**Kick-off: low-profile lifting robot for wheeled carts**

Our warehouse customers move loaded carts by hand truck. They want an autonomous robot that drives under a cart, lifts it clear of the floor, carries it and sets it down.

**Use**
- Payload 1,200 kg, with its centre up to 100 mm from the middle of the deck.
- Carts stand on level floor. Their undersides are 225 to 230 mm high and their legs 900 mm apart inside. Lift them at least 20 mm clear.
- Raising and lowering: 5 s each at most.
- Drive at 1 m/s. On level floor, brake to a stand within 0.8 m.
- Laden, climb and hold on 4 % ramps, and keep driving over dips and crests of 10 mm.
- Turn on the spot within 1,350 mm. Overall length at most 1,200 mm.
- Two hours of laden driving between charges.
- Dry indoor concrete, friction at least 0.5.

**Fits with**
- The existing 48 V dock touches the robot's right side, seen from its front. It has three contacts, one above another, 59, 83.5 and 108 mm above the floor. The outer two carry power and the middle one senses.
- The service hoist takes 250 kg.

**Safety**
- People walk in the same aisles. Detection and stopping must reach performance level d.
- Gaps that close must leave a finger 25 mm, to ISO 13854.
- A robot with a flat battery must be recoverable where it stands.

**Business**
- 50 robots a year, as a mid-priced product: cost matters, but downtime matters more.
- We are a sheet-metal and machine shop. None of our mills takes a welded frame of this size, and this volume won't pay for press tools or casting dies.

**Design reasoning**

**What the brief means in forces**

I budget 200 kg for the robot, so it rolls at 1,400 kg, or 13.7 kN. A 4 % ramp takes 550 N, and rolling at an assumed 2 % takes 270 N. Braking at 0.75 m/s² takes 1,050 N. The lift raises 1,255 kg with its deck, or 12.3 kN. Height is the scarcest size: everything must fit under 225 mm.

**Design decisions**

1. **Outline: 800 x 1000 x 214 mm.** This leaves 11 mm under the lowest cart. Two drive wheels at mid-length let the robot turn about its centre. Its farthest corners, at 345 and 500 mm, sweep a 1,215 mm circle. The corners are cut at 45 degrees, and a safety scanner looks out of a slot at each.

2. **Grip, both empty and laden.** Drive wheels on fixed springs are the simple choice. But braking at 0.75 m/s² down the 4 % ramp takes 1,600 N, which at a friction of 0.5 needs 3.2 kN on the wheels. The empty robot weighs only 2.0 kN, so such springs would lift it off its casters.
   - Instead, each drive wheel shares a pivoting beam with one rear caster. The pivot is 210 mm behind the axle, about midway.
   - With casters trailing, the wheels carry 374/584 x 220/430, a third of the weight: 4.5 kN laden. With the load 100 mm forward, 3.5 kN are left.
   - A small spring on the beam's nose adds grip when empty.
   - The beam swings 2.3 degrees each way, so wheel and caster follow a 12 mm dip or crest.

3. **Wheel drive.** The ramp needs 820 N, or 29 N m a wheel at 70 mm radius.
   - A 1.91 N m servo motor through a 20:1 planetary reducer gives 1.91 x 20 x 0.94 = 36 N m. At 3,000 rpm the robot does 1.1 m/s.
   - Braking at 0.75 m/s² takes 37 N m a wheel, against a peak of 70.
   - The reducer's output bearings are rated for 350 kg of wheel load, so the wheel needs no shaft of its own.
   - The 2 N m motor brakes hold 1,140 N, or 8 %.

4. **Lift: four cams.** A scissor with 400 mm of span and 60 mm of folded rise would need 12.3 / 0.15 = 82 kN of pull. Four ball screws would also do, but they must be stopped exactly at each end and held there.
   - Eccentrics with 20 mm of throw lift 40 mm in half a turn and end at dead centre. There, 10 degrees of error costs at most 0.4 mm of height.
   - They are case-hardened 16MnCr5, 84 mm across, and push needle rollers in forks under the deck.

5. **Lift drive.** The cams need about 280 N m at mid-stroke, friction included.
   - The same servo motor drives a 100:1 reducer and 24:48 gears: 1.91 x 100 x 0.94 x 2 x 0.97 = 348 N m. The motor's brake holds 400.
   - A duplex chain links the two 40 mm shafts. With the load 100 mm forward it pulls about 3.8 kN, against 44.5 at break.
   - The shafts never turn more than half a turn, so turnbuckles in the chain set tension and phase.

6. **A frame that needs no milling.** It is mostly 6 mm S355 plate, tabbed and welded. The cam shafts' ends run in self-aligning bearings. Their aluminium pedestals stand on welded 12 mm seats with shims, which level the cams at assembly, and a dowel takes each pedestal's side thrust.

7. **Rails cut at the axle.** The reducers pass through the frame's side rails, which leaves a 96 mm gap. A 24 mm aluminium bridge closes it on each side. Four M6 screws at each end, drawn to 13 kN, carry the load by friction, so those laps stay unpainted.

8. **Guiding and holding the deck.** The cams set height and tilt. Four 25 mm posts in self-aligning bushes hold only the deck's place, so they can't bind. Collars on the posts stop a raised deck from tipping. When it is lowered, hooks reach under ears on the cams.

9. **Fingers.** An apron hangs from the deck inside a fixed wall and still overlaps it by 3 mm when raised. Outside that wall, the deck's underside stays 25 mm above the wall's edge. The deck's rim is 40 mm high, which leaves 26 mm at the outer slot; a rim of 44 mm would leave only 22.
   - A whole rim would pass each scanner at about 15 mm. At the corners it is therefore cut away, 62 mm wide and up to 15 mm below the deck's top, at some cost in stiffness.
   - The deck screws are 8 mm long and end inside the deck's flange, 25 mm above the scanners. Screws of 10 mm would come down to 24 mm.
   - Deck and cart must meet, so there no gap can stay. The safety controller therefore allows lifting only while the scanners see nothing but the cart's legs in the slot and 0.3 m around the robot.

10. **Power and recovery.** Two 48 V, 15 Ah batteries hold 1,440 Wh. Driving laden takes about 500 W with electronics.
    - Three brass bars, 95 mm long, meet the dock's contacts and allow for parking error.
    - A key switch behind the front service panel releases the wheel brakes for pushing. A hand-charger socket beside it wakes a flat robot.

11. **Cables.** Of the two lanes along the floor, the one right of the chain carries power and the one left of it signals. Angled plugs and loops let the wheel motors' cables follow the beams. The deck has no wiring.

**How the pieces are made**

- Frame, deck frame and rocker beams: laser-cut plate and sawn box section, welded and coated. The beams' bores are milled in one set-up, so axle and pivot stay parallel.
- Covers, trays and brackets: folded sheet with bend radii of one thickness, so no special tools.
- Pedestals, gear plate, guide blocks and bridges: milled 6061 aluminium, with bearing seats cut from one side.
- Shafts, pins, posts and washers: turned; the cam shafts' seats and the posts are ground.
- Cams and gears: milled or hobbed, then hardened, with ground bores.
- Tyres: polyurethane moulded onto the wheel centres. The one-degree crown is also the mould's draft.
- Bought: motors, reducers, casters, chain, bearings, scanners, batteries and controllers.

**Order of assembly**

1. Weld the frame, ream the pivot holes in line, and coat it.
2. Fit the front casters and the guide blocks with their posts.
3. Build both cam shafts on the bench, lower them onto dowels and shims, then close the chain and tension it to 1.5 kN.
4. Lower in each rocker with motor, wheel and caster; pin it, then fit spring and bridge.
5. Fit electronics, hoods, sensors, battery trays and cables, then the covers.
6. Lower the deck frame onto cams and posts, and tighten the posts where they settle. Add the hooks.
7. Put in the batteries, then screw on the deck skin and service panel.

For service, the batteries lift out with only the skin off. Four holes in the bulkheads, reached the same way, take the hoist's shackles.

**Check against the brief**

- Payload 1,200 kg: met by the lift, 348 N m against 280. The strength of frame and deck isn't shown, and must be calculated.
- Load centre 100 mm off: met, except for braking down the ramp, which is open (see the stop below). The rated load rocks the frame back only from about 240 mm behind the middle.
- Under the carts: met, 214 mm high and 804 wide over the screw heads.
- Lift clear by 20 mm: not shown yet. It is 24 mm at the highest cart, before deflection; deck, frame and tyres may give 4 mm at most, which is to be calculated.
- Lift time: met, 2 s up and 4 s down laden.
- Speed: met. The motors could do 1.1 m/s, but the drives are limited to 1 m/s, because a stop from 1.1 would take 0.92 m.
- Stop within 0.8 m: 0.77 m by calculation; to be tested. Braking at 1 m/s² would take 0.6 m, but suits only low loads: tall ones set forward need gentler braking. Every stop is therefore set to 0.75 m/s², which takes 1 / (2 x 0.75) = 0.67 m, or 0.77 m with 0.1 s of reaction; the tests must show that the reaction stays under 0.13 s, and how tall a load this allows, also down the ramp. There the 3.5 kN barely exceed 3.2 even before braking shifts weight forward, so a gentler stop must be worked out before release.
- Ramps: met, 4 % climbed and 8 % held.
- Dips and crests: met, 12 mm.
- Turning circle and length: met, 1,215 mm, and 1,047 mm over both stop buttons.
- Two hours' driving: about 2.8 h estimated; to be tested.
- Dock: met, with bars on the right side at 59, 83.5 and 108 mm.
- Hoist limit of 250 kg: the budget is 200 kg, but a sum of the pieces comes nearer 220; to be weighed.
- Performance level d: scanners and controller are rated for it; the whole chain is to be assessed.
- 25 mm finger gap: drawn between the robot's own parts, with 26 mm at the outer slot and 25 mm round and above each scanner. That leaves next to nothing for tolerances or sag, so the rim, the scanners and the fixed wall's edge, also at 25 mm, need more room before release. The rim stays 15 mm beside and 20 mm above the wheel guards' edges, which is also 25 mm. Where the deck closes on the cart, only the scanners guard. They miss an arm reaching in above their beams from beyond 0.3 m; this stays open until the field is sized to ISO 13855.
- Flat-battery recovery: met with a hand charger. Without it, neither the brakes release nor the deck comes down. While it is plugged in, the drives stay stopped, so the deck must wait for some charge.
- Tooling: met. The welded frame isn't milled, and only the tyres need a mould.
- Cost: not costed.
- Downtime: unproven; repair times are to be estimated.

About 125 kg on the deck's rear edge rocks the robot back onto its buffers, and someone stepping there could fall. The edge sinks by about 290 x sin 2.3° = 12 mm, and the front bay has no room for enough ballast to prevent it, so no-step signs are stencilled on the deck in yellow paint, one along each edge. The hazard remains: unless the buyer can keep people off, the pivots must move back. That takes load off the drive wheels, so their grip must then be worked out again.

Weak spots: from rest, laden, it takes floor joints only up to about 2 mm. The buyer must say how high theirs are; more needs larger casters. The body is open at the slot, so it suits dry floors only.

design.py (build123d, millimetres) builds the pieces and their assembly, and ends with product, the parts list, where each made piece names the folder of its shop programs. Its other words: bodies: what moves as one, the first standing still; joins: how the copies of a body hold; joints: a tree, each at 0 in the pose drawn; stops: copies that meet at the end of a range; couples: gears, screws, belts and cables; followers: pushed along until they touch; rolls: how it runs on the floor; springs: their two ends; cables: drawn only; order: each copy with the way it comes from, and how far; show: about six seconds of the product at work; along: threaded on before the wire is fixed; carries: the load of its use; yearly: how many are made in a year; spec: the ratings, loads, sizes and flows of such a product; drives: what moves each axis; tools: tool points with their payload. Part 1 of 5:

FILE: design.py
"""Low-profile autonomous lifting robot: two drive wheels on rockers, four casters, and a deck on four cams.

The front, with the stop button, is toward -y. Left and right are as seen from the front.
"""

import math

from build123d import *


UP, DOWN, RIGHT, LEFT, FRONT, REAR = (0, 0, 1), (0, 0, -1), (1, 0, 0), (-1, 0, 0), (0, -1, 0), (0, 1, 0)
SIDES = (1, -1)  # right, left
CORNERS = [(1, -1), (-1, -1), (1, 1), (-1, 1)]  # front right, front left, rear right, rear left
STANDING = (Align.CENTER, Align.CENTER, Align.MIN)
HANGING = (Align.CENTER, Align.CENTER, Align.MAX)
PITCH = {3: 0.5, 4: 0.7, 5: 0.8, 6: 1, 8: 1.25, 10: 1.5}  # metric coarse threads
CLEAR = {3: 3.4, 4: 4.5, 5: 5.5, 6: 6.6, 8: 9, 10: 11}  # ISO 273 clearance holes
ROOMY = {3: 4, 4: 5, 6: 7}  # for screws that go into more than one piece of a weldment
LEAD_IN = 0.5
BUSH_PRESS = 0.04  # a wrapped bush is so much larger than its H7 seat
SLIP, RUN, PRESS = 0.02, 0.04, 0.01  # off the shaft of a keyed or a running fit; on a k5 shaft

# ---------------------------------------------------------------- sizes of the outside
WIDTH, LENGTH, CHAMFER = 800, 1000, 55
HALF_W, HALF_L = WIDTH / 2, LENGTH / 2
SKIRT_Z, WALL_Z, RIM_Z, DECK_Z = 25, 148, 174, 214  # lower and upper edge of the body, then of the deck
DECK_T, COVER_T = 3, 1.5  # every bend has a radius of one thickness
SEAM = 0.8
FRONT_SEAM_Y, REAR_SEAM_Y = -331, 295
SCREW_OFFSET, SCREW_Z = 10, (36, 132)  # cover screws stand in pairs beside each seam
DECK_SCREW_X, DECK_SCREW_Y, DECK_HOLE, DECK_SINK = 352, 445, 7, 11.2
DECK_SCREWS = [(i * DECK_SCREW_X, j * DECK_SCREW_Y) for i in (-1, 0, 1) for j in (-1, 0, 1) if i or j]
NOTCH_LOW, NOTCH_TOP, NOTCH_H = 98, 82, 9.5
CORNER_NOTCH_W, CORNER_NOTCH_H = 62, 25  # they leave a finger's gap between the deck's rim and each scanner
PANEL_X, PANEL_Z, PANEL_SCREW_Z = 316, 68, 56
STOP_X, STOP_COLLAR, STOP_PLAY, STOP_HOLE = 149, 36, 0.6, 22.3  # IEC 60947-5-1 panel hole
LIGHT_Z, LIGHT_H, LIGHT_PROUD = 111, 22, 1
LONG_LIGHT, LONG_LIGHT_X, SHORT_LIGHT, SHORT_LIGHT_Y = 192, 165, 92, 394
LIGHT_SCREW_IN, LIGHT_SCREW_Z = 10, 16
LENS_W, LENS_LIP, LENS_T, LENS_POCKET, LENS_PLAY = 40, 4, 7.5, 5, 0.3  # flange behind the cover
CHARGE_Y, CHARGE_Z, CHARGE_WINDOW = -220, 83.5, (105, 73)
BAR_L, BAR_W, BAR_PITCH, BAR_RECESS = 95, 18, 24.5, 2.5
PORT_Y, START_Z, START_OPENING, MAIN_Z, MAIN_OPENING = -118, 105, 22, 60, (26, 32)
SCANNER_X, SCANNER_Y, SCANNER_D = 344, 444, 60
CAMERA_Y, CAMERA_D, CAMERA_TOP = -472, 36, 161
REAR_STOP, SPEAKER_AT, ANTENNA_X, ANTENNA_Z = (-149, 115), (110, 122), 60, 122  # on the rear cover
SPEAKER_HOLES, VENT_X, VENT_Z, VENT_SLOT, VENT_PITCH, VENTS = 36, 20, 75, (40, 4), 10, 12
WHEEL_D, WHEEL_W, WHEEL_X = 140, 50, 360
AXLE_Z = WHEEL_D / 2
TYRE_RELIEF, SPRING_RELIEF = (60, 14), (180, 67)  # in the side cover's flange: length, and distance from the outside

# ---------------------------------------------------------------- sizes of the frame
PLATE_T, SHIM_T, SHELF_T, BRACKET_T = 6, 1, 12, 3
FLOOR_Z, FLOOR_INSET = SKIRT_Z + PLATE_T, 2.5
SHIM_Z = FLOOR_Z + SHELF_T  # the lift's bearing blocks stand on welded seats and on shims, so the frame needs no milling
SEAT_Z = SHIM_Z + SHIM_T
TAB, TAB_H, TAB_PLAY = 30, 5, 0.2
RAIL_X, RAIL_START, RAIL_TABS = 305, 48, (110, 260)
RAIL_IN, RAIL_OUT = RAIL_X - PLATE_T / 2, RAIL_X + PLATE_T / 2
BULKHEAD_Y, FRAME_TOP, BULKHEAD_TABS = 323, 166.5, (-200, 0, 200)
BAY_Y, END_Y = BULKHEAD_Y - PLATE_T / 2, BULKHEAD_Y + PLATE_T / 2  # the bulkheads' inner and outer faces
LIFTING_HOLE, LIFTING_AT = 20, (230, 146)  # for four shackles, with the deck skin off
LOW_LANE, HIGH_LANE = (44, 55), (84, 138)  # x and z of the cables' ways under and over the cam shafts
GROMMET, SMALL_GROMMET = (38, 32, 45), (25, 21, 29)  # hole, bore and lip
CABLE_TRAY, CABLE_TRAY_Z, CABLE_TRAY_SCREWS = (40, 105, 24), 121, (24, 106)  # width, length and flange; its top; the screws' spacing and height
CABLE_TRAYS = [(i * HIGH_LANE[0], j) for i, j in CORNERS if (i, j) != (1, 1)]
CABLE_RINGS, RING_BORE, RING_W, RING_SCREW = [(s * LOW_LANE[0], y) for s, y in ((1, -190), (1, -60), (-1, -200), (-1, 215))], 30, 8, 11
CASTER_X, CASTER_Y, CASTER_H, CASTER_PLATE, CASTER_PLATE_T, CASTER_HOLES = 265, 402, 100, (88, 68), 8, (70, 50)
CASTER_WHEEL_D, CASTER_WHEEL_W, CASTER_GAP, CASTER_TRAIL, CASTER_WELL = 75, 22, 12, 28, 148
SHELF_END, ROCKER_SHELF_END, SHELF_CORNER = 444, 449, 740  # x + y along the corner that clears a scanner
GUSSET_X, GUSSET_TOP, GUSSET_FOOT, WING_TOP = 343, 62, 90, 118  # the front bulkhead's wings reach out to the gussets
WELL_X, WELL_END, WELL_TOP, WELL_RIB, WELL_TIES = 187, 482, 128, (160, 20, 58), (394, 460)  # walls between casters and electronics; the rib's top, flat and foot
POST_W, SIDE_POST_TOP, END_POST_TOP = 40, 142, 66
POST_X, POST_Y = HALF_W - COVER_T - PLATE_T / 2, HALF_L - COVER_T - PLATE_T / 2
WHEEL_WELL, REDUCER_WELL = 75, 294  # half its length; how far in it goes under the reducer's flange
MOTOR_WELL, PAN_LAP = (88, 35), 18  # how far in it goes under the motor, and half its length; the pan that closes it from below carries the floor across

# ---------------------------------------------------------------- sizes of the finger guard
# An apron hangs from the deck inside a coaming (rails, bridges and two hoods), and never rises out of it.
# Outside the coaming, the deck's underside stays a finger's gap above all that is fixed. So does its rim. But deck and cart must meet,
# so the safety controller lets the lift move only while the scanners find the slot and the floor round the robot clear.
STROKE, FINGER, SLIDING_GAP, APRON_LAP = 40, 25, 4, 3  # ISO 13854: a gap that can't crush a finger; ISO 13857: a slot that admits none
DECK_FLANGE_T, APRON_T, HOOD_T = 6, 3, 3
COAMING_Y, COAMING_Z = 426, DECK_Z - DECK_T - DECK_FLANGE_T - FINGER  # the hoods' inner face; the upper edge
APRON_X, APRON_Y, APRON_Z = RAIL_IN - SLIDING_GAP, COAMING_Y - SLIDING_GAP, COAMING_Z - APRON_LAP - STROKE  # outer faces and lower edge
APRON_H, APRON_NOTCH = DECK_Z - DECK_T - APRON_Z, (290, APRON_Z - 3)  # the notch is the bulkheads'
HOOD_Z, HOOD_TAB, HOOD_ROOT, HOOD_SCREW_X = 143, (122, APRON_NOTCH[1]), 26, (278, 290)
LEDGE_X, LEDGE_Y = RAIL_OUT + 1, COAMING_Y + HOOD_T + 1  # the covers' top flanges reach in so far, and floor the slot

# ---------------------------------------------------------------- sizes of the wheel drives
# From 240 behind the middle the rated load rocks the frame back until the lower buffers catch it, as do 125 kg on the rear edge.
# Wheel and caster together follow a dip or a crest of 12 mm; the foot of a 5 % ramp asks 10.
ROCKER_X, ROCKER_T, PIVOT_Y, DROOP, BUMP = 320, 20, 210, 2.3, 2.3
ROCKER_IN, ROCKER_OUT = ROCKER_X - ROCKER_T / 2, ROCKER_X + ROCKER_T / 2
PIVOT_D, PIVOT_BUSH, PIVOT_FLANGE, PIVOT_FLANGE_T, PIVOT_SCREWS = 20, 23, 44, 4, 32
SLEEVE_D, SLEEVE_SEAT, SLEEVE_L = 40, 32, 30  # it sets the pivot's bushes apart, against side loads on wheel and caster
PIVOT_SLEEVE = [(PIVOT_BUSH, -ROCKER_T, LEAD_IN), (SLEEVE_SEAT - 0.1, -ROCKER_T, LEAD_IN), (SLEEVE_SEAT - 0.1, 0), (SLEEVE_D, 0), (SLEEVE_D, SLEEVE_L, LEAD_IN), (PIVOT_BUSH, SLEEVE_L, LEAD_IN)]
LUG_X, LUG_FOOT, LUG_TOP = RAIL_X + (ROCKER_X - RAIL_X) * 2 + SLEEVE_L, 130, 100
LUG_OUT = LUG_X + PLATE_T / 2
# Each bridge carries the frame's shear and bending across the axle by friction: its laps on the rails are left bare, and its screws are drawn to 13 kN.
BRIDGE_T, BRIDGE_Z, BRIDGE_L, BRIDGE_PLAY, BRIDGE_SCREW_Y = 24, 154, 344, 0.5, (62, 88, 134, 160)
BRIDGE_WASHER, BRIDGE_SPOT = (6.4, 12, 1.6), 14  # ISO 7089, 300 HV, each flush in a spot face
BRIDGE_OUT, BRIDGE_H, BRIDGE_SCREW_Z = RAIL_OUT + BRIDGE_T, COAMING_Z - BRIDGE_Z, (BRIDGE_Z + COAMING_Z) / 2
BUFFER_D, BUFFER_H, BUFFER_STUD, BUFFER_Y = 20, 10, 6, -90  # a laden caster squeezes the lower one 3 mm, which leaves 3 under the motor
SPRING_Y, SPRING_SEAT_Z, SPRING_D, SPRING_WIRE, SPRING_COILS, SPRING_FREE = -75, 82, 22, 2.5, 11, 94
CUP_T, CUP_HOLE, CUP_SPIGOT, CUP_PILOT = 2, 10, 4, SPRING_D - 2 * SPRING_WIRE - 1
SPRING_CUP = [(0, -CUP_SPIGOT), (CUP_HOLE + 0.08, -CUP_SPIGOT, LEAD_IN), (CUP_HOLE + 0.08, 0), (SPRING_D, 0), (SPRING_D, CUP_T), (CUP_PILOT, CUP_T), (CUP_PILOT, CUP_T + 8, 1.5), (0, CUP_T + 8)]
SPRING_FITTED = BRIDGE_Z - SPRING_SEAT_Z - 2 * CUP_T
CROWN = (BRIDGE_Z - BUFFER_H - AXLE_Z) * math.cos(math.radians(BUMP)) - (PIVOT_Y + BUFFER_D / 2) * math.sin(math.radians(BUMP))  # meets the upper buffer
CHIN = (AXLE_Z - FLOOR_Z - BUFFER_H) * math.cos(math.radians(DROOP)) - (PIVOT_Y - BUFFER_Y + BUFFER_D / 2) * math.sin(math.radians(DROOP))  # meets the lower one
BELLY, BEAM_H, KNEE_Y, TAIL_START, TAIL_END, TAIL_TOP, TAIL_H = 45, 58, 275, 335, SHELF_CORNER - ROCKER_OUT, 48, 36
REAR_CASTER_TURN = 90  # their plates lie lengthwise, which leaves room to weld each shelf all round: fillets of 8 below and behind, 5 on top and in front
FENDER_L, FENDER_SCREWS, FENDER_THREAD, FENDER_X = 96, 70, 10, 382
MOTOR_W, MOTOR_PILOT, MOTOR_PCD, MOTOR_SHAFT, MOTOR_SHAFT_L, MOTOR_FLANGE = 60, 50, 70, 14, 30, 7  # 60 mm servo flange
STATOR_L, BRAKE_L, ENCODER_L = 108, 34, 26
PLUG_THREAD, PLUG_D, PLUG_NUT, PLUG_H, PLUG_REACH = (16, 0.75), 20, 7, 10, 35  # an angled plug's outlet: its height and reach from the socket's top; a straight one is as high as that reach
# Each reducer's output runs in two taper roller bearings in its nose. The wheel's nose reaches into the wheel, which is screwed to the output flange.
WHEEL_REDUCER = dict(d=60, length=48, adapter=22, flange=88, flange_t=8, square=False, pcd=77, m=6, clock=0, pilot=64, nose=61, collar=36, carrier=45)
LIFT_REDUCER = dict(d=96, length=140, adapter=40, flange=101, flange_t=10, square=True, pcd=120, m=8, clock=45, pilot=90, nose=30, collar=40, carrier=10, shaft=32, step=32, reach=87.5, key=10, key_l=50)
WHEEL_RATIO, LIFT_RATIO = 20, 100
HUB_D, HUB_T, HUB_PCD, HUB_PILOT, RIM_D, WEB_T = 56, 7.5, 44, 28, 124, 6
HUB_FACE = WHEEL_X + WHEEL_W / 2 - WEB_T - ROCKER_IN
WHEEL_CENTRE = [(HUB_PILOT, WHEEL_W / 2), (RIM_D, WHEEL_W / 2), (RIM_D, -WHEEL_W / 2), (RIM_D - 16, -WHEEL_W / 2, 1), (RIM_D - 16, WHEEL_W / 2 - WEB_T, 4), (HUB_PILOT, WHEEL_W / 2 - WEB_T, LEAD_IN)]
PIVOT_PIN = [(0, RAIL_IN - LUG_OUT), (PIVOT_D - RUN, RAIL_IN - LUG_OUT, 1), (PIVOT_D - RUN, 0), (PIVOT_FLANGE, 0, LEAD_IN), (PIVOT_FLANGE, PIVOT_FLANGE_T, LEAD_IN), (0, PIVOT_FLANGE_T)]

# ---------------------------------------------------------------- sizes of the lift
CHAIN_PITCH, CHAIN_ROWS, CHAIN_RUN, SPROCKET_TEETH, SPROCKET_T, SPROCKET_OD, SPROCKET_HUB, SPROCKET_L = 15.875, 16.59, 32, 20, 9, 108.4, 75, 45  # ISO 606 10B-2
# The shafts make only half a turn, so each run of the chain has a turnbuckle. Together they take up 40 mm and set the front cams' phase.
# Drawn to 1.5 kN, neither run goes slack under the 2.8 kN of a rated lift; a load 150 mm forward pulls 4.4 kN of the 44.5 that break the chain.
TURNBUCKLE_LINKS, TURNBUCKLE = range(16, 23), (10, 17, 56)  # the links that it stands for; thread, flats and length with its lock nuts
CHAIN_ROLLER, CHAIN_PIN, CHAIN_H, CHAIN_INNER, CHAIN_OUTER = 10.16, 5.08, 14.73, (9.65, 13.28), (13.38, 16.58)
SPROCKET_R = CHAIN_PITCH / 2 / math.sin(math.pi / SPROCKET_TEETH)
CAM_X, CAM_Y, CAM_Z = 240, CHAIN_RUN * CHAIN_PITCH / 2, 95
CAM_D, CAM_W, CAM_HUB, CAM_HUB_OFFSET, CAM_SHOULDER, CAM_SHOULDER_L = 84, 20, 47, 2, 38, 6
EAR_SPAN, EAR_T, EAR_OFFSET, EAR_R = 76, 10, 6, 8.5  # two ears on each cam's hub, offset toward the lobe
THROW = STROKE / 2
SHAFT_D, JOURNAL_D, SHAFT_BEARING, GEAR_BEARING = 40, 32, (30, 62, 16), (40, 68, 15)  # a cam passes freely over the seat of the self-aligning 20206; 6008
PEDESTAL_X, PEDESTAL_T, PEDESTAL_L, PEDESTAL_R, PEDESTAL_SCREWS = 280, 30, 120, 38, 100
# A dowel takes each pedestal's 3.9 kN of chain pull and cam thrust; the gear plate finds its place by its bearing, in the wide holes.
# The foot screws are drawn to 20 kN in 12 mm of thread, and their washers of 300 HV press the aluminium with 165 MPa.
FOOT_H, FOOT_R, FOOT_WAIST, FOOT_HOLE, SEAT_SHOULDER = 23, 5.5, 4, 10, 4
FOOT_WASHER, DOWEL = (8.4, 16, 1.6), (8, 24)  # ISO 7089, and ISO 2338 m6 in H7 holes
DOWEL_DEPTH = FLOOR_Z + DOWEL[1] + 1 - SEAT_Z
SEAT, GEAR_BORE = (56, SHAFT_BEARING[1], (65, 2.15)), (62, GEAR_BEARING[1], (71, 2.65))  # shoulder, seat, and groove for DIN 472 62 x 2 and 68 x 2.5
SHOULDER_X, BEARING_X = CAM_X - CAM_W / 2, PEDESTAL_X - PEDESTAL_T / 2 + SEAT_SHOULDER
WASHER_X = BEARING_X + SHAFT_BEARING[2]
SHAFT_END, JOURNAL_END, JOURNAL_LEAD, CAM_L, END_THREAD = WASHER_X - 0.5, BEARING_X - 1, 0.3, BEARING_X - SHOULDER_X, 18
CAM_KEY, HUB_KEY, GEAR_KEY = (10, 8, 5, 32), (12, 8, 5, 40), (12, 8, 5, 45)  # DIN 6885: width, height, depth in the shaft, length
KEY_ROOM = 3.3  # depth in the hub
SPROCKET_FACE = -(CHAIN_ROWS + SPROCKET_T) / 2
SPROCKET_SCREW_X = SPROCKET_FACE + SPROCKET_L - 9
CAM_KEY_X, SPROCKET_KEY_X, GEAR_KEY_X = SHOULDER_X + CAM_L / 2, SPROCKET_FACE + SPROCKET_L / 2, 202
SHAFT_HALF = [(SHAFT_BEARING[0] + PRESS, SHAFT_END, 1), (SHAFT_BEARING[0] + PRESS, JOURNAL_END), (JOURNAL_D - SLIP / 2, JOURNAL_END, JOURNAL_LEAD), (JOURNAL_D - SLIP / 2, SHOULDER_X),
              (SHAFT_D - SLIP / 2, SHOULDER_X, LEAD_IN)]
WASHER_D, WASHER_T = 38, 5
END_WASHER = [(CLEAR[8], 0), (WASHER_D, 0, 0.3), (WASHER_D, WASHER_T, 1), (CLEAR[8], WASHER_T)]
MODULE, PINION_TEETH, GEAR_TEETH, BACKLASH = 2.5, 24, 48, 0.1
CENTRES = MODULE * (PINION_TEETH + GEAR_TEETH) / 2
PINION_Y = CAM_Y - CENTRES
GEAR_PLATE_X, GEAR_PLATE_T, GEAR_SEAT, GEAR_PLATE_CROWN = 144, 24, 21, (54, 12)  # its inner face; the seat's depth; height above the shaft and corner radius
GEAR_PLATE_FEET, GEAR_PLATE_BODY, GEAR_PLATE_SCREWS = (-165, 61), (-144, 40), (-156, 52)  # along y from the shaft
FORK_THREAD = 16
GEAR_BEARING_X = GEAR_PLATE_X + GEAR_SEAT - GEAR_BEARING[2]
END_PLAY = 0.3  # the outer rings slide in H7 seats, so far each way between shoulder and circlip
PEDESTAL_ROOM, GEAR_ROOM = [(depth + END_PLAY, width + 2 * END_PLAY) for depth, width in ((PEDESTAL_T - SEAT_SHOULDER, SHAFT_BEARING[2]), (GEAR_SEAT, GEAR_BEARING[2]))]
PINION_X, PINION_W, PINION_HUB, PINION_L = GEAR_PLATE_X + LIFT_REDUCER["step"], 32, 50, 56
GEAR_X, GEAR_W, GEAR_HUB, GEAR_L = 177, 30, 56, 50
GEAR_SCREW_Z = (GEAR_W + GEAR_L) / 2
GEAR_BLANK = [(SHAFT_D, 0, LEAD_IN), (MODULE * (GEAR_TEETH + 2), 0), (MODULE * (GEAR_TEETH + 2), GEAR_W), (GEAR_HUB, GEAR_W), (GEAR_HUB, GEAR_L, 1), (SHAFT_D, GEAR_L, LEAD_IN)]
PINION_BLANK = [(LIFT_REDUCER["shaft"], 0, LEAD_IN), (MODULE * (PINION_TEETH + 2), 0), (MODULE * (PINION_TEETH + 2), PINION_W), (PINION_HUB, PINION_W), (PINION_HUB, PINION_L, 1),
                (LIFT_REDUCER["shaft"], PINION_L, LEAD_IN)]
ROLLER = (17, 40, 21)  # NATR 17 yoke roller
ROLLER_Z = CAM_Z - THROW + CAM_D / 2 + ROLLER[1] / 2
TUBE, SIDE_TUBE_W, TUBE_WALL, TUBE_R = 40, 20, 3, 6
TUBE_Z = DECK_Z - DECK_T - TUBE  # underside of the deck frame
SIDE_TUBE_X, END_TUBE_Y, MIDDLE_TUBE_Y = APRON_X - APRON_T - SIDE_TUBE_W / 2, APRON_Y - APRON_T - TUBE / 2, 10  # the batteries lift out before the middle tube
SIDE_TUBE_L, CROSS_TUBE_L = 2 * END_TUBE_Y + TUBE, 2 * SIDE_TUBE_X - SIDE_TUBE_W
FLANGE_X, FLANGE_Y = DECK_SCREW_X + 14, DECK_SCREW_Y + 14  # outer edges of the flanges that carry the skin outside the apron
FORK_W, FORK_D, FORK_GAP, FORK_BELOW, FORK_WEB, FORK_SCREWS, FORK_ACCESS = 47, 34, 21.4, 12, 12, 34, 15
FORK_PIN_Z, FORK_LEDGE = ROLLER_Z - TUBE_Z, EAR_SPAN / 2 + 3
ROLLER_PIN = [(0, -FORK_W / 2), (ROLLER[0] - SLIP, -FORK_W / 2, 1), (ROLLER[0] - SLIP, FORK_W / 2, 1), (0, FORK_W / 2)]
# The cams set the deck's height and tilt. Each post runs in one self-aligning bush, which holds only its place and so can't bind.
GUIDE_X, GUIDE_D, GUIDE_BUSH, GUIDE_BALL, GUIDE_BLOCK, GUIDE_SCREWS = 144, 25, (25, 42, 20), (35.5, 16), (68, 56, 40), (52, 22)  # the ball's diameter, and its ring's width
GUIDE_BORE, GUIDE_SEAT, GUIDE_THREAD = (33, GUIDE_BUSH[1], (44.5, 1.85)), 22, 16  # DIN 472 42 x 1.75
GUIDE_Y, REST_T, REST_D, REST_BORE, GUIDE_SPIGOT, GUIDE_PAD_W = END_Y + GUIDE_BLOCK[1] / 2, 10, 54, 36, 16, 60
GUIDE_PAD_HOLE, GUIDE_RUN, OVERRUN = 17.5, 0.1, 1.5  # the posts find their place in the pads' holes before their screws are tightened
GUIDE_Z = TUBE_Z - REST_T - GUIDE_BLOCK[2] / 2  # middle of the block
GUIDE_L = REST_T + GUIDE_BLOCK[2] + STROKE + OVERRUN  # from the deck to the collar
POST_GROOVE, POST_GROOVE_Z = (23.9, 1.3), -REST_T - 2  # DIN 471 25 x 1.2: without the deck, a post hangs by it on its bush
GUIDE_POST = [(0, -GUIDE_L), (GUIDE_D - GUIDE_RUN, -GUIDE_L, 1), (GUIDE_D - GUIDE_RUN, 0, LEAD_IN), (GUIDE_SPIGOT, 0), (GUIDE_SPIGOT, SHELF_T - 1, 1), (0, SHELF_T - 1)]
GUIDE_PAD_Y = (CAM_Y + TUBE / 2 - GUIDE_Y, END_TUBE_Y - TUBE / 2 - GUIDE_Y)
# The collars keep the raised deck from tipping. Lowered, a hook on each fork reaches under an ear of its cam, which turns away as the deck rises.
HOOK_X, HOOK_T, HOOK_TIP, HOOK_SCREW_Y = CAM_X + FORK_SCREWS / 2, 10, EAR_SPAN / 2 - 9, 32
HOOK_TOE = CAM_Z - EAR_OFFSET - EAR_T / 2 - OVERRUN - TUBE_Z
GUARD_T, GUARD_X, GUARD_Y, GUARD_TOP, GUARD_FOOT, GUARD_SCREW_Y = 2, -22, (-180, 125), 156, 22, (-160, -30, 105)
GUARD_SCREW_X = GUARD_X - GUARD_FOOT + 9
GUARD_PASS = (90, 100)  # y and z where cables cross between the chain's runs
SWITCH_X, SWITCH_Y, SWITCH_Z, SWITCH_FACE, SWITCH_L = -212, CAM_Y - 33, (CAM_Z - 38, CAM_Z + 40), -SHOULDER_X + 2, 45
SWITCH_SCREWS = [(SWITCH_X + 18, SWITCH_Y), (SWITCH_X + 34, SWITCH_Y)]

# ---------------------------------------------------------------- sizes of the electrics
BOARD_T, BOARD_R, BOARD_HOLE, STANDOFF_H, STANDOFF_STUD = 1.6, 2, 3.2, 8, 5
BATTERY_X, BATTERY_Y, BATTERY, BATTERY_PLUG = 165, -114, (206, 148, 130), (20, 30, 28)
TRAY_T, TRAY_L, TRAY_PLAY, TRAY_FLANGE, MAT_T, MAT_SQUEEZE, TRAY_SCREWS = 2, 100, 0.5, 20, 6, 2, (60, 110)
BATTERY_Z = FLOOR_Z + TRAY_T + MAT_T - MAT_SQUEEZE
BATTERY_TOP = BATTERY_Z + BATTERY[2]
TRAY_W = BATTERY[1] + 2 * TRAY_PLAY + 2 * TRAY_T
LID_SCREWS, CLINCH_HOLE = (70, TRAY_W + 22), 5.4
DRIVE, DRIVE_HOLES, DRIVES_AT = (110, 64, 34), (100, 50), [(236, 66), (-118, 66), (-230, 66)]  # right wheel, left wheel, lift
DRIVE_FACING = (1, -1, -1)
RESISTOR, RESISTOR_HOLES, RESISTOR_AT = (110, 40, 20), (100, 28), (-230, 140)
IMU_AT, IMU_HOLES, IMU_H = (40, 0), 36, 14
WINDOW_Z, SENSOR_H, SCANNER_BASE, CAMERA_BASE, SENSOR_EDGE = 138, 26, 56, 40, 4.5  # the sensors' screws bear so far above their brackets
SCANNER_Z, SCANNER_TOP, CAMERA_Z = 94, COAMING_Z, WINDOW_Z - SENSOR_H
SCANNER_W, SCANNER_BACK, SCANNER_NOSE = 80, 31, 37  # its housing, about the window's axis
SCANNER_PLUG, SCANNER_PLUG_AT, GLAND, GLAND_PITCH = (13, 36), -12, (10, 8), 18  # a wedge on either side of the housing: its reach and height
SCANNER_WEB, CAMERA_WEB, SENSOR_FOOT, SENSOR_FOOT_W, SENSOR_FOOT_SCREWS, FOOT_SCREW_IN = 34, 26, 24, 80, 68, 16
STOP_BRACKET_W, STOP_FOOT, STOP_SCREWS = 60, 30, 42
SERVICE_AT, SERVICE_BRACKET, SERVICE_SCREWS, SERVICE_Z, SERVICE_PITCH = (80, -480), (66, 26, 35), 48, 51, 32  # its face; width, foot and height
PORT_X, PORT_SPAN, PORT_TOP, PORT_FOOT, PORT_SCREW_Y = 380, (-292, -96), 132, 28, (-275, -194, -113)  # outer face of the port bracket
BLOCK, BAR_T, BAR_SCREWS, BLOCK_SCREWS = (128, 84, HALF_W - BAR_RECESS - PORT_X), 12, 60, (114, 60)
BAR_R, BAR_PLAY, BAR_THREAD = 3, 0.2, 7
TERMINAL_T, TERMINAL_REACH, TERMINAL_H, TERMINAL_HOLE = 0.8, 8, 8, 16
START_HOLE, MAIN_HOLE = 16.2, (19.2, 26.2)
PLATE_X, PLATE_SCREW_X, PLATE_TOP, CONTROL_PLATE_Y = 178, 171, FLOOR_Z + PLATE_T, (384, 494)
POWER_Z, MOTION_Z = FLOOR_Z + STANDOFF_H, PLATE_TOP + STANDOFF_H
PLATE_SCREWS = [(s * PLATE_SCREW_X, y + 8 * k) for y, k in zip(CONTROL_PLATE_Y, SIDES) for s in SIDES]
POWER_BOARD, POWER_BOARD_AT, MOTION_BOARD, MOTION_BOARD_AT, BOARD_EDGE = (128, 108), (-110, -440), (130, 90), (-101, 438), 5
FUSE_Y, FUSE_X, FUSE_PITCH = -43, -45, 18  # on the power board: one row, 17 behind the service panel and left of the camera's bracket
CONTACTOR_D, CONTACTOR_H, CONTACTOR_HOLES, CONTACTORS_AT = 38, 52, 52, [(-20, -412), (22, -412), (82, -400), (128, -416)]  # two for the drives, the dock's, the hand charger's
CONVERTER, CONVERTER_HOLES, CONVERTER_Z = (120, 56, 24), (110, 40), 120
COMPUTER, COMPUTER_HOLES, COMPUTER_AT = (100, 104, 46), (80, 94), (113, 439)
DIN_AT, DIN_L, DIN_SCREWS = (10, 439), 92, 60  # EN 60715 rail, 35 x 7.5
SAFETY, SAFETY_X, ETHERNET, ETHERNET_X = (45, 96, 56), -11.5, (40, 96, 56), 34
DIN_Z = PLATE_TOP + 7.5
SOCKET_H, CONVERTER_SOCKET = 6, (40, 20)
DRIVE_SOCKETS = {"supply": (0, -22), "motor": (34, 0), "encoder": (-34, 0), "bus in": (17, 22), "bus out": (-17, 22), "speed": (-17, -22), "resistor": (17, -22)}
CONTACTOR_SOCKETS = {"in": (8, 8), "out": (-10, 1), "coil and mirror contact": (0, -10)}
COMPUTER_SOCKETS = {"supply": (-40, -32), "network": (-40, -12), "left aerial": (-40, 32), "right aerial": (-20, 32)}
SAFETY_SOCKETS = {"scanner 2": (-15, -36), "front stop": (0, -36), "scanner 1": (15, -36), "right speed": (-15, -18), "contactor 2": (0, -18), "contactor 1": (15, -18),
                  "left speed": (-15, 0), "lift speed": (0, 0), "network": (15, 0), "rear stop": (-15, 18), "scanner 3": (15, 18), "supply, reset, stop and brakes": (-15, 36), "scanner 4": (0, 36)}
ETHERNET_SOCKETS = {"scanner 1": (10, -36), "scanner 2": (-10, -36), "camera": (-10, -12), "computer": (10, -12), "safety": (-10, 12), "scanner 3": (10, 12), "scanner 4": (-10, 36), "supply": (10, 36)}
POWER_SOCKETS = {"lift drive": (-45, -18), "left drive": (-27, -18), "right drive": (-9, -18), "charger": (9, -22), "charge socket": (9, -8), "converter": (36, -23),
                 "from contactors": (53, -8), "to contactors": (53, 10), "precharge": (-12, 14), "left battery": (26, 28), "right battery": (46, 28),
                 "dock feed": (-52, 30), "release": (-36, 32), "charge coil": (-22, 32), "dock sense": (-8, 32), "plugged": (8, 32),
                 "start": (-45, 47), "main switch": (-29, 47), "control": (-3, 45), "left signals": (24, 47), "right signals": (42, 47)}
MOTION_SOCKETS = {"light 1": (50, -37), "light 2": (40, -37), "control": (22, -37), "drive bus": (-6, -37), "low switch": (-29, -37), "high switch": (-45, -37),
                  "network supply": (48, 37), "speaker": (37, 37), "light 3": (26, 37), "computer": (12, 37), "safety": (-12, 37), "light 4": (-44, 37)}


# ---------------------------------------------------------------- features that many pieces share
def at(x, y, z, way=UP, across=None):
    """The place whose z points along way, and whose x along across."""
    return Location(Plane((x, y, z), x_dir=across or (RIGHT if way[2] else UP), z_dir=way))


def square(a, b=None, x=0, y=0):
    """Four points on a rectangle of a x b."""
    return [(x + i * a / 2, y + j * (b or a) / 2) for i, j in CORNERS]


def circle_of(d, count, start=45):
    """Points on a bolt circle."""
    return [(d / 2 * math.cos(math.radians(start + k * 360 / count)), d / 2 * math.sin(math.radians(start + k * 360 / count))) for k in range(count)]


def level(points, z=0):
    return [(x, y, z) for x, y in points]


def drill(spots, way, d, depth):
    with Locations(*[Plane(p, z_dir=way) for p in spots]):
        Cylinder(d / 2, depth, align=STANDING, mode=Mode.SUBTRACT)


def tap(spots, way, m, depth):
    """Blind threads, drilled three pitches deeper."""
    drill(spots, way, m, depth)
    drill(spots, way, round(m - PITCH[m] + 0.01, 1), depth + 3 * PITCH[m])


def countersink(spots, way, d, depth=LEAD_IN):
    """A 90 degree cone at the mouth of holes of diameter d."""
    with Locations(*[Plane(p, z_dir=way) for p in spots]):
        Cone(d / 2 + depth, d / 2, depth, align=STANDING, mode=Mode.SUBTRACT)


def keyway(width, reach, length):
    """A DIN 6885 keyway through a hub, on +x. The broach leaves R 0.25 in its corners"""
    Box(reach, width, 4 * length, align=(Align.MIN, Align.CENTER, Align.CENTER), mode=Mode.SUBTRACT)


def rounded(points, radius=0):
    """A polygon; a third number at a corner is its own radius."""
    with BuildSketch() as shape:
        with BuildLine():
            Polyline([p[:2] for p in points], close=True)
        make_face()
        for x, y, *own in points:
            if r := own[0] if own else radius:
                fillet(shape.vertices().sort_by_distance((x, y, 0))[0], r)
    return shape.sketch


def folded(points, t):
    """The section of a strip of sheet with square bends; points are the corners of its middle line."""
    ways = [(Vector(b) - Vector(a)).normalized() for a, b in zip(points, points[1:])]
    faces = []
    for side in SIDES:
        out = [Vector(-w.Y, w.X) * (side * t / 2) for w in ways]
        corners = [(Vector(points[0]) + out[0], 0), (Vector(points[-1]) + out[-1], 0)]
        corners[1:1] = [(Vector(p) + out[k] + out[k + 1], t if ways[k].cross(ways[k + 1]).Z * side > 0 else 2 * t) for k, p in enumerate(points[1:-1])]
        faces.append([(p.X, p.Y, radius) for p, radius in corners])
    return rounded(faces[0] + faces[1][::-1])


def broken(profile):
    """A turned profile of (diameter, z); a third number chamfers that corner."""
    points, out = [Vector(p[0] / 2, p[1]) for p in profile], []
    for k, p in enumerate(points):
        ends = [p + (points[(k + i) % len(points)] - p).normalized() * profile[k][2] for i in (-1, 1)] if len(profile[k]) > 2 else [p]
        out += [(2 * e.X, e.Y) for e in ends]
    return out


def turned(profile):
    """The half section of a turned piece about z."""
    return Plane.XZ * rounded([(d / 2, z) for d, z in broken(profile)])


def fold_down(path, height, t):
    """Walls folded down from a top at z = 0, along an anticlockwise path of outer corners.

    The seams between two walls are welded and ground, and are left open here
    """
    ring, mitre = path[0] == path[-1], math.tan(math.radians(22.5))
    with BuildSketch() as bend:
        with Locations((-2 * t, -2 * t)):
            Circle(2 * t)
            Circle(t, mode=Mode.SUBTRACT)
        Rectangle(2 * t, 2 * t, align=Align.MAX, mode=Mode.INTERSECT)
    wall = rounded([(-t, -height), (0, -height), (0, -2 * t), (-t, -2 * t)])
    for k, (a, b) in enumerate(zip(path, path[1:])):
        run = Vector(a) - Vector(b)
        side = Plane(b, x_dir=(-run.Y, run.X), z_dir=run)
        for section, gap in ((bend.sketch, 2 * t * mitre + 0.3), (wall, t * mitre + 0.1)):
            near, far = gap * (ring or k < len(path) - 2), gap * (ring or k > 0)
            extrude(side.offset(near) * section, amount=run.length - near - far, dir=run.normalized())


def octagon(inset):
    """The robot's outline, set in; anticlockwise from the front of the left side."""
    w, l, c = HALF_W - inset, HALF_L - inset, CHAMFER - inset * (2 - math.sqrt(2))
    return [(-w, c - l), (c - w, -l), (w - c, -l), (w, c - l), (w, l - c), (w - c, l), (c - w, l), (-w, l - c)]


# ---------------------------------------------------------------- deck skin, covers and lights
def make_deck_skin():
    """No-step signs are stencilled on it in yellow paint, one along each edge."""
    height = DECK_Z - RIM_Z
    with BuildPart() as skin:
        extrude(rounded(octagon(2 * DECK_T)), amount=DECK_T, dir=DOWN)
        fold_down([*octagon(0), octagon(0)[0]], height, DECK_T)
        notch = rounded([(-NOTCH_LOW / 2, -height), (NOTCH_LOW / 2, -height), (NOTCH_TOP / 2, NOTCH_H - height, 4), (-NOTCH_TOP / 2, NOTCH_H - height, 4)])
        extrude(Plane.XZ.offset(HALF_L) * notch, amount=DECK_T, dir=REAR, mode=Mode.SUBTRACT)  # the camera looks out here
        half, top = CORNER_NOTCH_W / 2, CORNER_NOTCH_H - height
        corner_notch = rounded([(-half, -height), (half, -height), (half, top, 10), (-half, top, 10)])
        for i, j in CORNERS:  # the scanners stand behind these
            wall = at(i * (HALF_W - CHAMFER / 2), j * (HALF_L - CHAMFER / 2), 0, (i, j, 0), (-j, i, 0))
            extrude(wall * corner_notch, amount=2 * DECK_T, both=True, mode=Mode.SUBTRACT)
        drill(level(DECK_SCREWS), DOWN, DECK_HOLE, DECK_T)
        countersink(level(DECK_SCREWS), DOWN, DECK_HOLE, (DECK_SINK - DECK_HOLE) / 2)
    return skin.part


def light_screws(length):
    return square(length - 2 * LIGHT_SCREW_IN, 2 * LIGHT_SCREW_Z)


def light_window(wall, along, length):
    """A lens's window and screw holes in a cover's wall."""
    with BuildSketch(wall) as window:
        with Locations((along, LIGHT_Z - WALL_Z)):
            RectangleRounded(length, LIGHT_H, 1.5)
            with Locations(light_screws(length)):
                Circle(CLEAR[3] / 2)
    extrude(window.sketch, amount=COVER_T, both=True, mode=Mode.SUBTRACT)


def end_cover(seam):
    """Top flange and five walls round the end at -y, back to the seams at that distance from the middle."""
    def path(inset):
        corners = octagon(inset)[:4]
        return [(corners[0][0], -seam - SEAM / 2), *corners, (corners[3][0], -seam - SEAM / 2)]

    inner = [(LEDGE_X, -seam - SEAM / 2), (LEDGE_X, -LEDGE_Y, 6), (-LEDGE_X, -LEDGE_Y, 6), (-LEDGE_X, -seam - SEAM / 2)]
    extrude(rounded(path(2 * COVER_T) + inner), amount=COVER_T, dir=DOWN)
    drill([(s * SCANNER_X, -SCANNER_Y, 0) for s in SIDES], DOWN, SCANNER_D + 6, COVER_T)
    fold_down(path(0), WALL_Z - SKIRT_Z, COVER_T)
    drill([(s * (PANEL_X + SCREW_OFFSET), -HALF_L, SCREW_Z[0] - WALL_Z) for s in SIDES], REAR, ROOMY[4], COVER_T)
    drill([(-HALF_W, -seam - SCREW_OFFSET, z - WALL_Z) for z in SCREW_Z], RIGHT, ROOMY[4], WIDTH)


def make_front_cover():
    wall = Plane.XZ.offset(HALF_L)
    with BuildPart() as cover:
        end_cover(-FRONT_SEAM_Y)
        for s in SIDES:
            light_window(wall, s * LONG_LIGHT_X, LONG_LIGHT)
        with BuildSketch(wall):  # the service panel's opening, and half of the stop button's
            with Locations((0, PANEL_Z + SEAM / 2 - WALL_Z)):
                Rectangle(2 * PANEL_X + SEAM, PANEL_Z, align=(Align.CENTER, Align.MAX))
            with Locations((STOP_X, PANEL_Z - WALL_Z)):
                Circle(STOP_COLLAR / 2 + STOP_PLAY)
        extrude(amount=-COVER_T, mode=Mode.SUBTRACT)
        drill([(0, CAMERA_Y, 0)], DOWN, CAMERA_D + 4, COVER_T)
    return cover.part


def make_rear_cover():
    """Built as the front cover is, and turned half round."""
    with BuildPart() as cover:
        end_cover(REAR_SEAM_Y)
        for s in SIDES:
            light_window(Plane.YZ.offset(s * HALF_W), -SHORT_LIGHT_Y, SHORT_LIGHT)
        with BuildSketch(Plane.XZ.offset(HALF_L)):
            with Locations((-REAR_STOP[0], REAR_STOP[1] - WALL_Z)):
                Circle(STOP_HOLE / 2)
            with Locations((-SPEAKER_AT[0], SPEAKER_AT[1] - WALL_Z)):
                with Locations(square(SPEAKER_HOLES)):
                    Circle(CLEAR[3] / 2)
                with Locations((0, 0), *circle_of(20, 6)):
                    Circle(3)
            with Locations((VENT_X, VENT_Z - WALL_Z)):
                with GridLocations(VENT_PITCH, 0, VENTS, 1):
                    SlotOverall(*VENT_SLOT, rotation=90)
            with Locations([(s * ANTENNA_X, ANTENNA_Z - WALL_Z) for s in SIDES]):
                Circle(CLEAR[6] / 2)
        extrude(amount=-COVER_T, mode=Mode.SUBTRACT)
    return cover.part


def side_cover(s):
    ends = (FRONT_SEAM_Y + SEAM / 2, REAR_SEAM_Y - SEAM / 2)
    extrude(Plane.XZ.offset(-ends[0]) * folded([(s * (LEDGE_X - HALF_W), -COVER_T / 2), (-s * COVER_T / 2, -COVER_T / 2), (-s * COVER_T / 2, SKIRT_Z - WALL_Z)], COVER_T), amount=ends[1] - ends[0], dir=REAR)
    with BuildSketch() as relief:
        with Locations((s * (LEDGE_X - HALF_W), 0)):
            for length, inset in (TYRE_RELIEF, SPRING_RELIEF):
                RectangleRounded(2 * (HALF_W - inset - LEDGE_X), length, 5)
    extrude(relief.sketch, amount=-COVER_T, mode=Mode.SUBTRACT)
    drill([(0, y, z - WALL_Z) for y in (FRONT_SEAM_Y + SCREW_OFFSET, REAR_SEAM_Y - SCREW_OFFSET) for z in SCREW_Z], (-s, 0, 0), ROOMY[4], COVER_T)


def make_right_cover():
    with BuildPart() as cover:
        side_cover(1)
        with BuildSketch(Plane.YZ):
            with Locations((CHARGE_Y, CHARGE_Z - WALL_Z)):
                RectangleRounded(*CHARGE_WINDOW, 1.5)
            with Locations((PORT_Y, START_Z - WALL_Z)):
                Circle(START_OPENING / 2)
            with Locations((PORT_Y, MAIN_Z - WALL_Z)):
                RectangleRounded(*MAIN_OPENING, 1.5)
        extrude(amount=-COVER_T, mode=Mode.SUBTRACT)
    return cover.part


def make_left_cover():
    with BuildPart() as cover:  # plain
        side_cover(-1)
    return cover.part


def make_service_panel():
    with BuildPart() as panel:
        with BuildSketch() as outline:
            Rectangle(2 * PANEL_X - SEAM, PANEL_Z - SKIRT_Z - SEAM / 2, align=(Align.CENTER, Align.MIN))
            fillet(outline.vertices(), 1)
            with Locations((STOP_X, PANEL_Z - SKIRT_Z)):
                Circle(STOP_COLLAR / 2 + STOP_PLAY, mode=Mode.SUBTRACT)
        extrude(amount=COVER_T)
        for m, z in ((4, SCREW_Z[0]), (3, PANEL_SCREW_Z)):
            drill([(s * (PANEL_X - SCREW_OFFSET), z - SKIRT_Z, 0) for s in SIDES], UP, ROOMY[m], COVER_T)
    return panel.part


def lens(length):
    """Opal acrylic: a field that stands through the cover, on a flange that is hollowed for the LEDs."""
    with BuildPart() as piece:
        with BuildSketch():
            RectangleRounded(length + 2 * LENS_LIP, LENS_W, 2)
        extrude(amount=-LENS_T)
        with BuildSketch():
            RectangleRounded(length - 2 * LENS_PLAY, LIGHT_H - 2 * LENS_PLAY, 1.5)
        extrude(amount=COVER_T + LIGHT_PROUD)
        with BuildSketch(Plane.XY.offset(-LENS_T)):
            RectangleRounded(length - 4, LIGHT_H - 2, 4.5)
        extrude(amount=LENS_POCKET, mode=Mode.SUBTRACT)
        drill(level(light_screws(length)), DOWN, CLEAR[3], LENS_T)
    return piece.part


def make_long_lens():
    return lens(LONG_LIGHT)


def make_short_lens():
    return lens(SHORT_LIGHT)


# ---------------------------------------------------------------- welded frame
def upright(outline, tabs=()):
    """A frame plate that stands on the floor at y = 0, with tabs for the floor's slots."""
    with BuildSketch() as plate:
        add(outline)
        with Locations([(x, 0) for x in tabs]):
            Rectangle(TAB, TAB_H, align=(Align.CENTER, Align.MAX))
    extrude(plate.sketch, amount=PLATE_T / 2, both=True)


def through(points, d):
    drill(level(points, -PLATE_T / 2), UP, d, PLATE_T)


def sensor_places():
    """Where the four scanners and the camera stand; x points at the bracket's web."""
    return [at(i * SCANNER_X, j * SCANNER_Y, 0, UP, (i, j, 0)) for i, j in CORNERS] + [at(0, CAMERA_Y, 0, UP, REAR)]


def moved(place, points):
    return [tuple((place * Pos(*p)).position)[:2] for p in points]


def sensor_feet(web):
    return [(web - FOOT_SCREW_IN, s * SENSOR_FOOT_SCREWS / 2) for s in SIDES]


SENSOR_SCREWS = [p for place, web in zip(sensor_places(), [SCANNER_WEB] * 4 + [CAMERA_WEB]) for p in moved(place, sensor_feet(web))]
STOP_FEET = [(STOP_X + s * STOP_SCREWS / 2, COVER_T - HALF_L + STOP_FOOT - 8) for s in SIDES]
PORT_FEET = [(PORT_X - PORT_FOOT + 8, y) for y in PORT_SCREW_Y]
GUARD_FEET = [(GUARD_SCREW_X, y) for y in GUARD_SCREW_Y]
TRAY_FEET = [p for s in SIDES for p in square(*TRAY_SCREWS, s * BATTERY_X, BATTERY_Y)]
DRIVE_FEET = [p for place in DRIVES_AT for p in square(*DRIVE_HOLES, *place)]
IMU_FEET = [(IMU_AT[0], IMU_AT[1] + s * IMU_HOLES / 2) for s in SIDES]
RING_FEET = [(x, y + RING_SCREW) for x, y in CABLE_RINGS]
SERVICE_FEET = [(SERVICE_AT[0] + s * SERVICE_SCREWS / 2, SERVICE_AT[1] + SERVICE_BRACKET[1] - 8) for s in SIDES]
RESISTOR_FEET = square(*RESISTOR_HOLES, *RESISTOR_AT)
CONTACTOR_FEET = [(x, y + s * CONTACTOR_HOLES / 2) for x, y in CONTACTORS_AT for s in SIDES]
POWER_HOLES, MOTION_HOLES = (square(length - 2 * BOARD_EDGE, width - 2 * BOARD_EDGE) for length, width in (POWER_BOARD, MOTION_BOARD))
POWER_HOLES.append((10, 16))  # among the heavy plugs
POWER_FEET, MOTION_FEET = moved(Pos(*POWER_BOARD_AT), POWER_HOLES), moved(Pos(*MOTION_BOARD_AT), MOTION_HOLES)
PEDESTALS_AT, GEAR_PLATE_AT = [(i * PEDESTAL_X, j * CAM_Y) for i, j in CORNERS], (GEAR_PLATE_X + GEAR_PLATE_T / 2, CAM_Y)
BLOCK_FEET = [(x, y + s * PEDESTAL_SCREWS / 2) for x, y in PEDESTALS_AT for s in SIDES] + [(GEAR_PLATE_AT[0], CAM_Y + y) for y in GEAR_PLATE_SCREWS]

def make_floor():
    slot = (TAB + TAB_PLAY, PLATE_T + TAB_PLAY)
    with BuildPart() as floor:
        with BuildSketch():
            add(rounded(octagon(FLOOR_INSET)))
            with Locations([(i * CASTER_X, j * CASTER_Y) for i, j in CORNERS]):
                Circle(CASTER_WELL / 2, mode=Mode.SUBTRACT)
            with Locations([(s * HALF_W, 0) for s in SIDES]):
                RectangleRounded(2 * (HALF_W - RAIL_OUT), 2 * WHEEL_WELL, 10, mode=Mode.SUBTRACT)
                RectangleRounded(2 * (HALF_W - REDUCER_WELL), 2 * RAIL_START - 8, 6, mode=Mode.SUBTRACT)
                RectangleRounded(2 * (HALF_W - MOTOR_WELL[0]), 2 * MOTOR_WELL[1], 6, mode=Mode.SUBTRACT)
            with Locations([(x, s * BULKHEAD_Y) for x in BULKHEAD_TABS for s in SIDES]):
                Rectangle(*slot, mode=Mode.SUBTRACT)
            with Locations([(i * RAIL_X, j * y) for i, j in CORNERS for y in RAIL_TABS] + [(s * LUG_X, PIVOT_Y) for s in SIDES]):
                Rectangle(*slot[::-1], mode=Mode.SUBTRACT)
            with Locations([(s * POST_X, y) for s in SIDES for y in (FRONT_SEAM_Y, REAR_SEAM_Y)]):
                Rectangle(PLATE_T, POST_W + TAB_PLAY, mode=Mode.SUBTRACT)
            with Locations([(i * PANEL_X, j * POST_Y) for i, j in CORNERS]):
                Rectangle(POST_W + TAB_PLAY, PLATE_T, mode=Mode.SUBTRACT)
        extrude(amount=-PLATE_T)
        drill(level(SENSOR_SCREWS + STOP_FEET + PORT_FEET + GUARD_FEET + TRAY_FEET + DRIVE_FEET + IMU_FEET + PLATE_SCREWS + SWITCH_SCREWS + RING_FEET), DOWN, 4, PLATE_T)
        for m, points in ((3, POWER_FEET), (4, SERVICE_FEET + RESISTOR_FEET + CONTACTOR_FEET), (FOOT_HOLE, BLOCK_FEET + PEDESTALS_AT)):
            drill(level(points), DOWN, m, PLATE_T)
        drill([(s * ROCKER_X, BUFFER_Y, 0) for s in SIDES], DOWN, 6, PLATE_T)
    return floor.part


def make_motor_pan():
    """It hangs under the floor, and ends at x = 0, short of the reducer's flange."""
    with BuildPart() as pan:
        with BuildSketch():
            RectangleRounded(REDUCER_WELL - MOTOR_WELL[0] + PAN_LAP, 2 * (MOTOR_WELL[1] + PAN_LAP), 6, align=(Align.MAX, Align.CENTER))
        extrude(amount=-PLATE_T)
    return pan.part


def block_seat(width, start, screws):
    """A plate under a bearing block, about its shaft, with two threads. It reaches to the bulkhead, and is welded to that too."""
    extrude(rounded([(-width / 2, start), (width / 2, start), (width / 2, BAY_Y - CAM_Y), (-width / 2, BAY_Y - CAM_Y)]), amount=SHELF_T, dir=UP)
    drill([(0, y, 0) for y in screws], UP, 8, SHELF_T)


def make_pedestal_seat():
    with BuildPart() as seat:
        block_seat(2 * (RAIL_IN - PEDESTAL_X), -PEDESTAL_L / 2, both_ways(PEDESTAL_SCREWS))
        drill([(0, 0, 0)], UP, DOWEL[0], SHELF_T)
    return seat.part


def make_gear_seat():
    with BuildPart() as seat:
        block_seat(GEAR_PLATE_T, GEAR_PLATE_FEET[0], GEAR_PLATE_SCREWS)
    return seat.part


def bulkhead(foot):
    """foot: the corners of its right end up to the rail's outer face. The deck's apron runs in the two notches."""
    half = [*foot, (RAIL_OUT, COAMING_Z), (RAIL_IN, COAMING_Z), (RAIL_IN, APRON_NOTCH[1], 2), (*APRON_NOTCH, 2), (APRON_NOTCH[0], FRAME_TOP, 3)]
    upright(Pos(0, -FLOOR_Z) * rounded(half + [(-x, *rest) for x, *rest in half[::-1]]), BULKHEAD_TABS)
    for d, places in ((GROMMET[0], [LOW_LANE]), (SMALL_GROMMET[0], [HIGH_LANE]), (LIFTING_HOLE, [LIFTING_AT]), (CLEAR[8], square(*GUIDE_SCREWS, GUIDE_X, GUIDE_Z)),
                      (4, [(x, sum(HOOD_TAB) / 2) for x in HOOD_SCREW_X]), (CLEAR[4], [(HIGH_LANE[0] + x, CABLE_TRAY_SCREWS[1]) for x in both_ways(CABLE_TRAY_SCREWS[0])])):
        through([(s * x, z - FLOOR_Z) for s in SIDES for x, z in places], d)


def make_front_bulkhead():
    with BuildPart() as plate:
        wing = GUSSET_X + PLATE_T / 2
        bulkhead([(wing, FLOOR_Z), (wing, WING_TOP, 3), (RAIL_OUT, WING_TOP, 3)])
        through(square(*CONVERTER_HOLES, 0, CONVERTER_Z - FLOOR_Z), 4)
    return plate.part


def make_rear_bulkhead():
    with BuildPart() as plate:
        bulkhead([(RAIL_OUT, FLOOR_Z)])
    return plate.part


def rail():
    """It ends short of the axle: the reducer passes there, and the bridge closes the gap."""
    top = COAMING_Z - FLOOR_Z
    upright(rounded([(RAIL_START, 0), (BAY_Y, 0), (BAY_Y, top), (RAIL_START, top)]), RAIL_TABS)
    through([(y, BRIDGE_SCREW_Z - FLOOR_Z) for y in BRIDGE_SCREW_Y], 6)


def make_front_rail():
    with BuildPart() as plate:
        rail()
    return plate.part


def make_rear_rail():
    with BuildPart() as plate:
        rail()
        through([(PIVOT_Y, AXLE_Z - FLOOR_Z)], PIVOT_D)
    return plate.part


def make_pivot_lug():
    top, high = LUG_TOP - FLOOR_Z, AXLE_Z - FLOOR_Z
    with BuildPart() as lug:
        upright(rounded([(-LUG_FOOT / 2, 0), (LUG_FOOT / 2, 0), (LUG_FOOT / 2, 10), (LUG_FOOT / 6, top, 12), (-LUG_FOOT / 6, top, 12), (-LUG_FOOT / 2, 10)]), [0])
        through([(0, high)], PIVOT_D)
        through([(s * PIVOT_SCREWS / 2, high) for s in SIDES], 5)
    return lug.part


def make_gusset():
    top = CASTER_H - FLOOR_Z
    with BuildPart() as gusset:
        extrude(rounded([(0, 0), (GUSSET_FOOT, 0), (GUSSET_FOOT, 10), (GUSSET_TOP, top), (0, top)]), amount=PLATE_T / 2, both=True)
    return gusset.part


def make_well_wall():
    """It keeps what a caster throws up from the electronics, and props the bulkhead beside a guide. Cables are tied to its two holes."""
    length, top, (rib, flat, foot) = WELL_END - END_Y, WELL_TOP - FLOOR_Z, WELL_RIB
    with BuildPart() as wall:
        extrude(rounded([(0, 0), (length, 0), (length, top, 5), (foot, top, 10), (flat, rib - FLOOR_Z, 10), (0, rib - FLOOR_Z)]), amount=PLATE_T / 2, both=True)
        through([(y - END_Y, top - 9) for y in WELL_TIES], 6)
    return wall.part


def shelf(x0, x1, y0, y1, turn=0):
    """A caster's seat, about its swivel axis; the outer corner is cut back for the scanner. The caster is changed from below."""
    corners = [(x0, y0), (x1, y0), (x1, SHELF_CORNER - x1), (SHELF_CORNER - y1, y1), (x0, y1, 10)]
    with BuildPart() as piece:
        extrude(Pos(-CASTER_X, -CASTER_Y) * rounded(corners), amount=SHELF_T / 2, both=True)
        drill(level(moved(Rot(0, 0, turn), square(*CASTER_HOLES)), SHELF_T / 2), DOWN, 8, SHELF_T)
    return piece.part


def make_caster_shelf():
    return shelf(WELL_X + PLATE_T / 2, GUSSET_X + PLATE_T / 2, END_Y, SHELF_END)


def make_rocker_shelf():
    return shelf(WELL_X + PLATE_T / 2 + SLIDING_GAP, ROCKER_IN, TAIL_START, ROCKER_SHELF_END, REAR_CASTER_TURN)


def cover_post(top, threads):
    with BuildPart() as post:
        extrude(rounded([(-POST_W / 2, 0), (POST_W / 2, 0), (POST_W / 2, top - SKIRT_Z, 4), (-POST_W / 2, top - SKIRT_Z, 4)]), amount=PLATE_T / 2, both=True)
        for m, z in threads:
            through([(s * SCREW_OFFSET, z - SKIRT_Z) for s in SIDES], m)
    return post.part


def make_side_post():
    return cover_post(SIDE_POST_TOP, [(4, z) for z in SCREW_Z])


def make_end_post():
    return cover_post(END_POST_TOP, [(4, SCREW_Z[0]), (3, PANEL_SCREW_Z)])


def both_ways(size):
    return (-size / 2, size / 2)


def make_hood():
    """One end of the coaming, and the dark back of the slot. It lies on its end wall, with y up from its upper edge; two tabs are screwed to a bulkhead."""
    t, x, reach = HOOD_T, RAIL_IN + HOOD_T / 2, COAMING_Y + HOOD_T - END_Y
    low, tab_low, tab_top = HOOD_Z - COAMING_Z, HOOD_TAB[0] - COAMING_Z, HOOD_TAB[1] - COAMING_Z
    half = [(x, t / 2), (x, reach - t / 2), (HOOD_SCREW_X[0] - 8, reach - t / 2)]
    side = [(0, 0), (0, reach - 2 * t), (tab_top, reach - 2 * t), (tab_top, reach), (tab_low, reach), (tab_low, reach - HOOD_ROOT), (low, reach - HOOD_ROOT), (low, 0)]
    with BuildPart() as hood:
        extrude(Plane.XZ * folded([(-a, b) for a, b in half[::-1]] + half, t), amount=-tab_low, both=True)
        extrude(Plane.YZ * rounded(side), amount=HALF_W, both=True, mode=Mode.INTERSECT)
        drill([(s * a, (tab_low + tab_top) / 2, reach) for s in SIDES for a in HOOD_SCREW_X], DOWN, ROOMY[4], t)
    return hood.part


def make_cable_tray():
    """It carries cables over a cam shaft; they are tied through its slots. It lies on its back, with the bulkhead at x = 0."""
    width, length, flange = CABLE_TRAY
    with BuildPart() as tray:
        angle_bracket(length, flange, both_ways(width))
        drill([(0, y, CABLE_TRAY_Z - CABLE_TRAY_SCREWS[1]) for y in both_ways(CABLE_TRAY_SCREWS[0])], RIGHT, 4, BRACKET_T)
        with BuildSketch():
            with Locations([(x, y) for x in (20, length - 10) for y in both_ways(width - 12)]):
                SlotOverall(8, 3.5)
        extrude(amount=BRACKET_T, mode=Mode.SUBTRACT)
    return tray.part
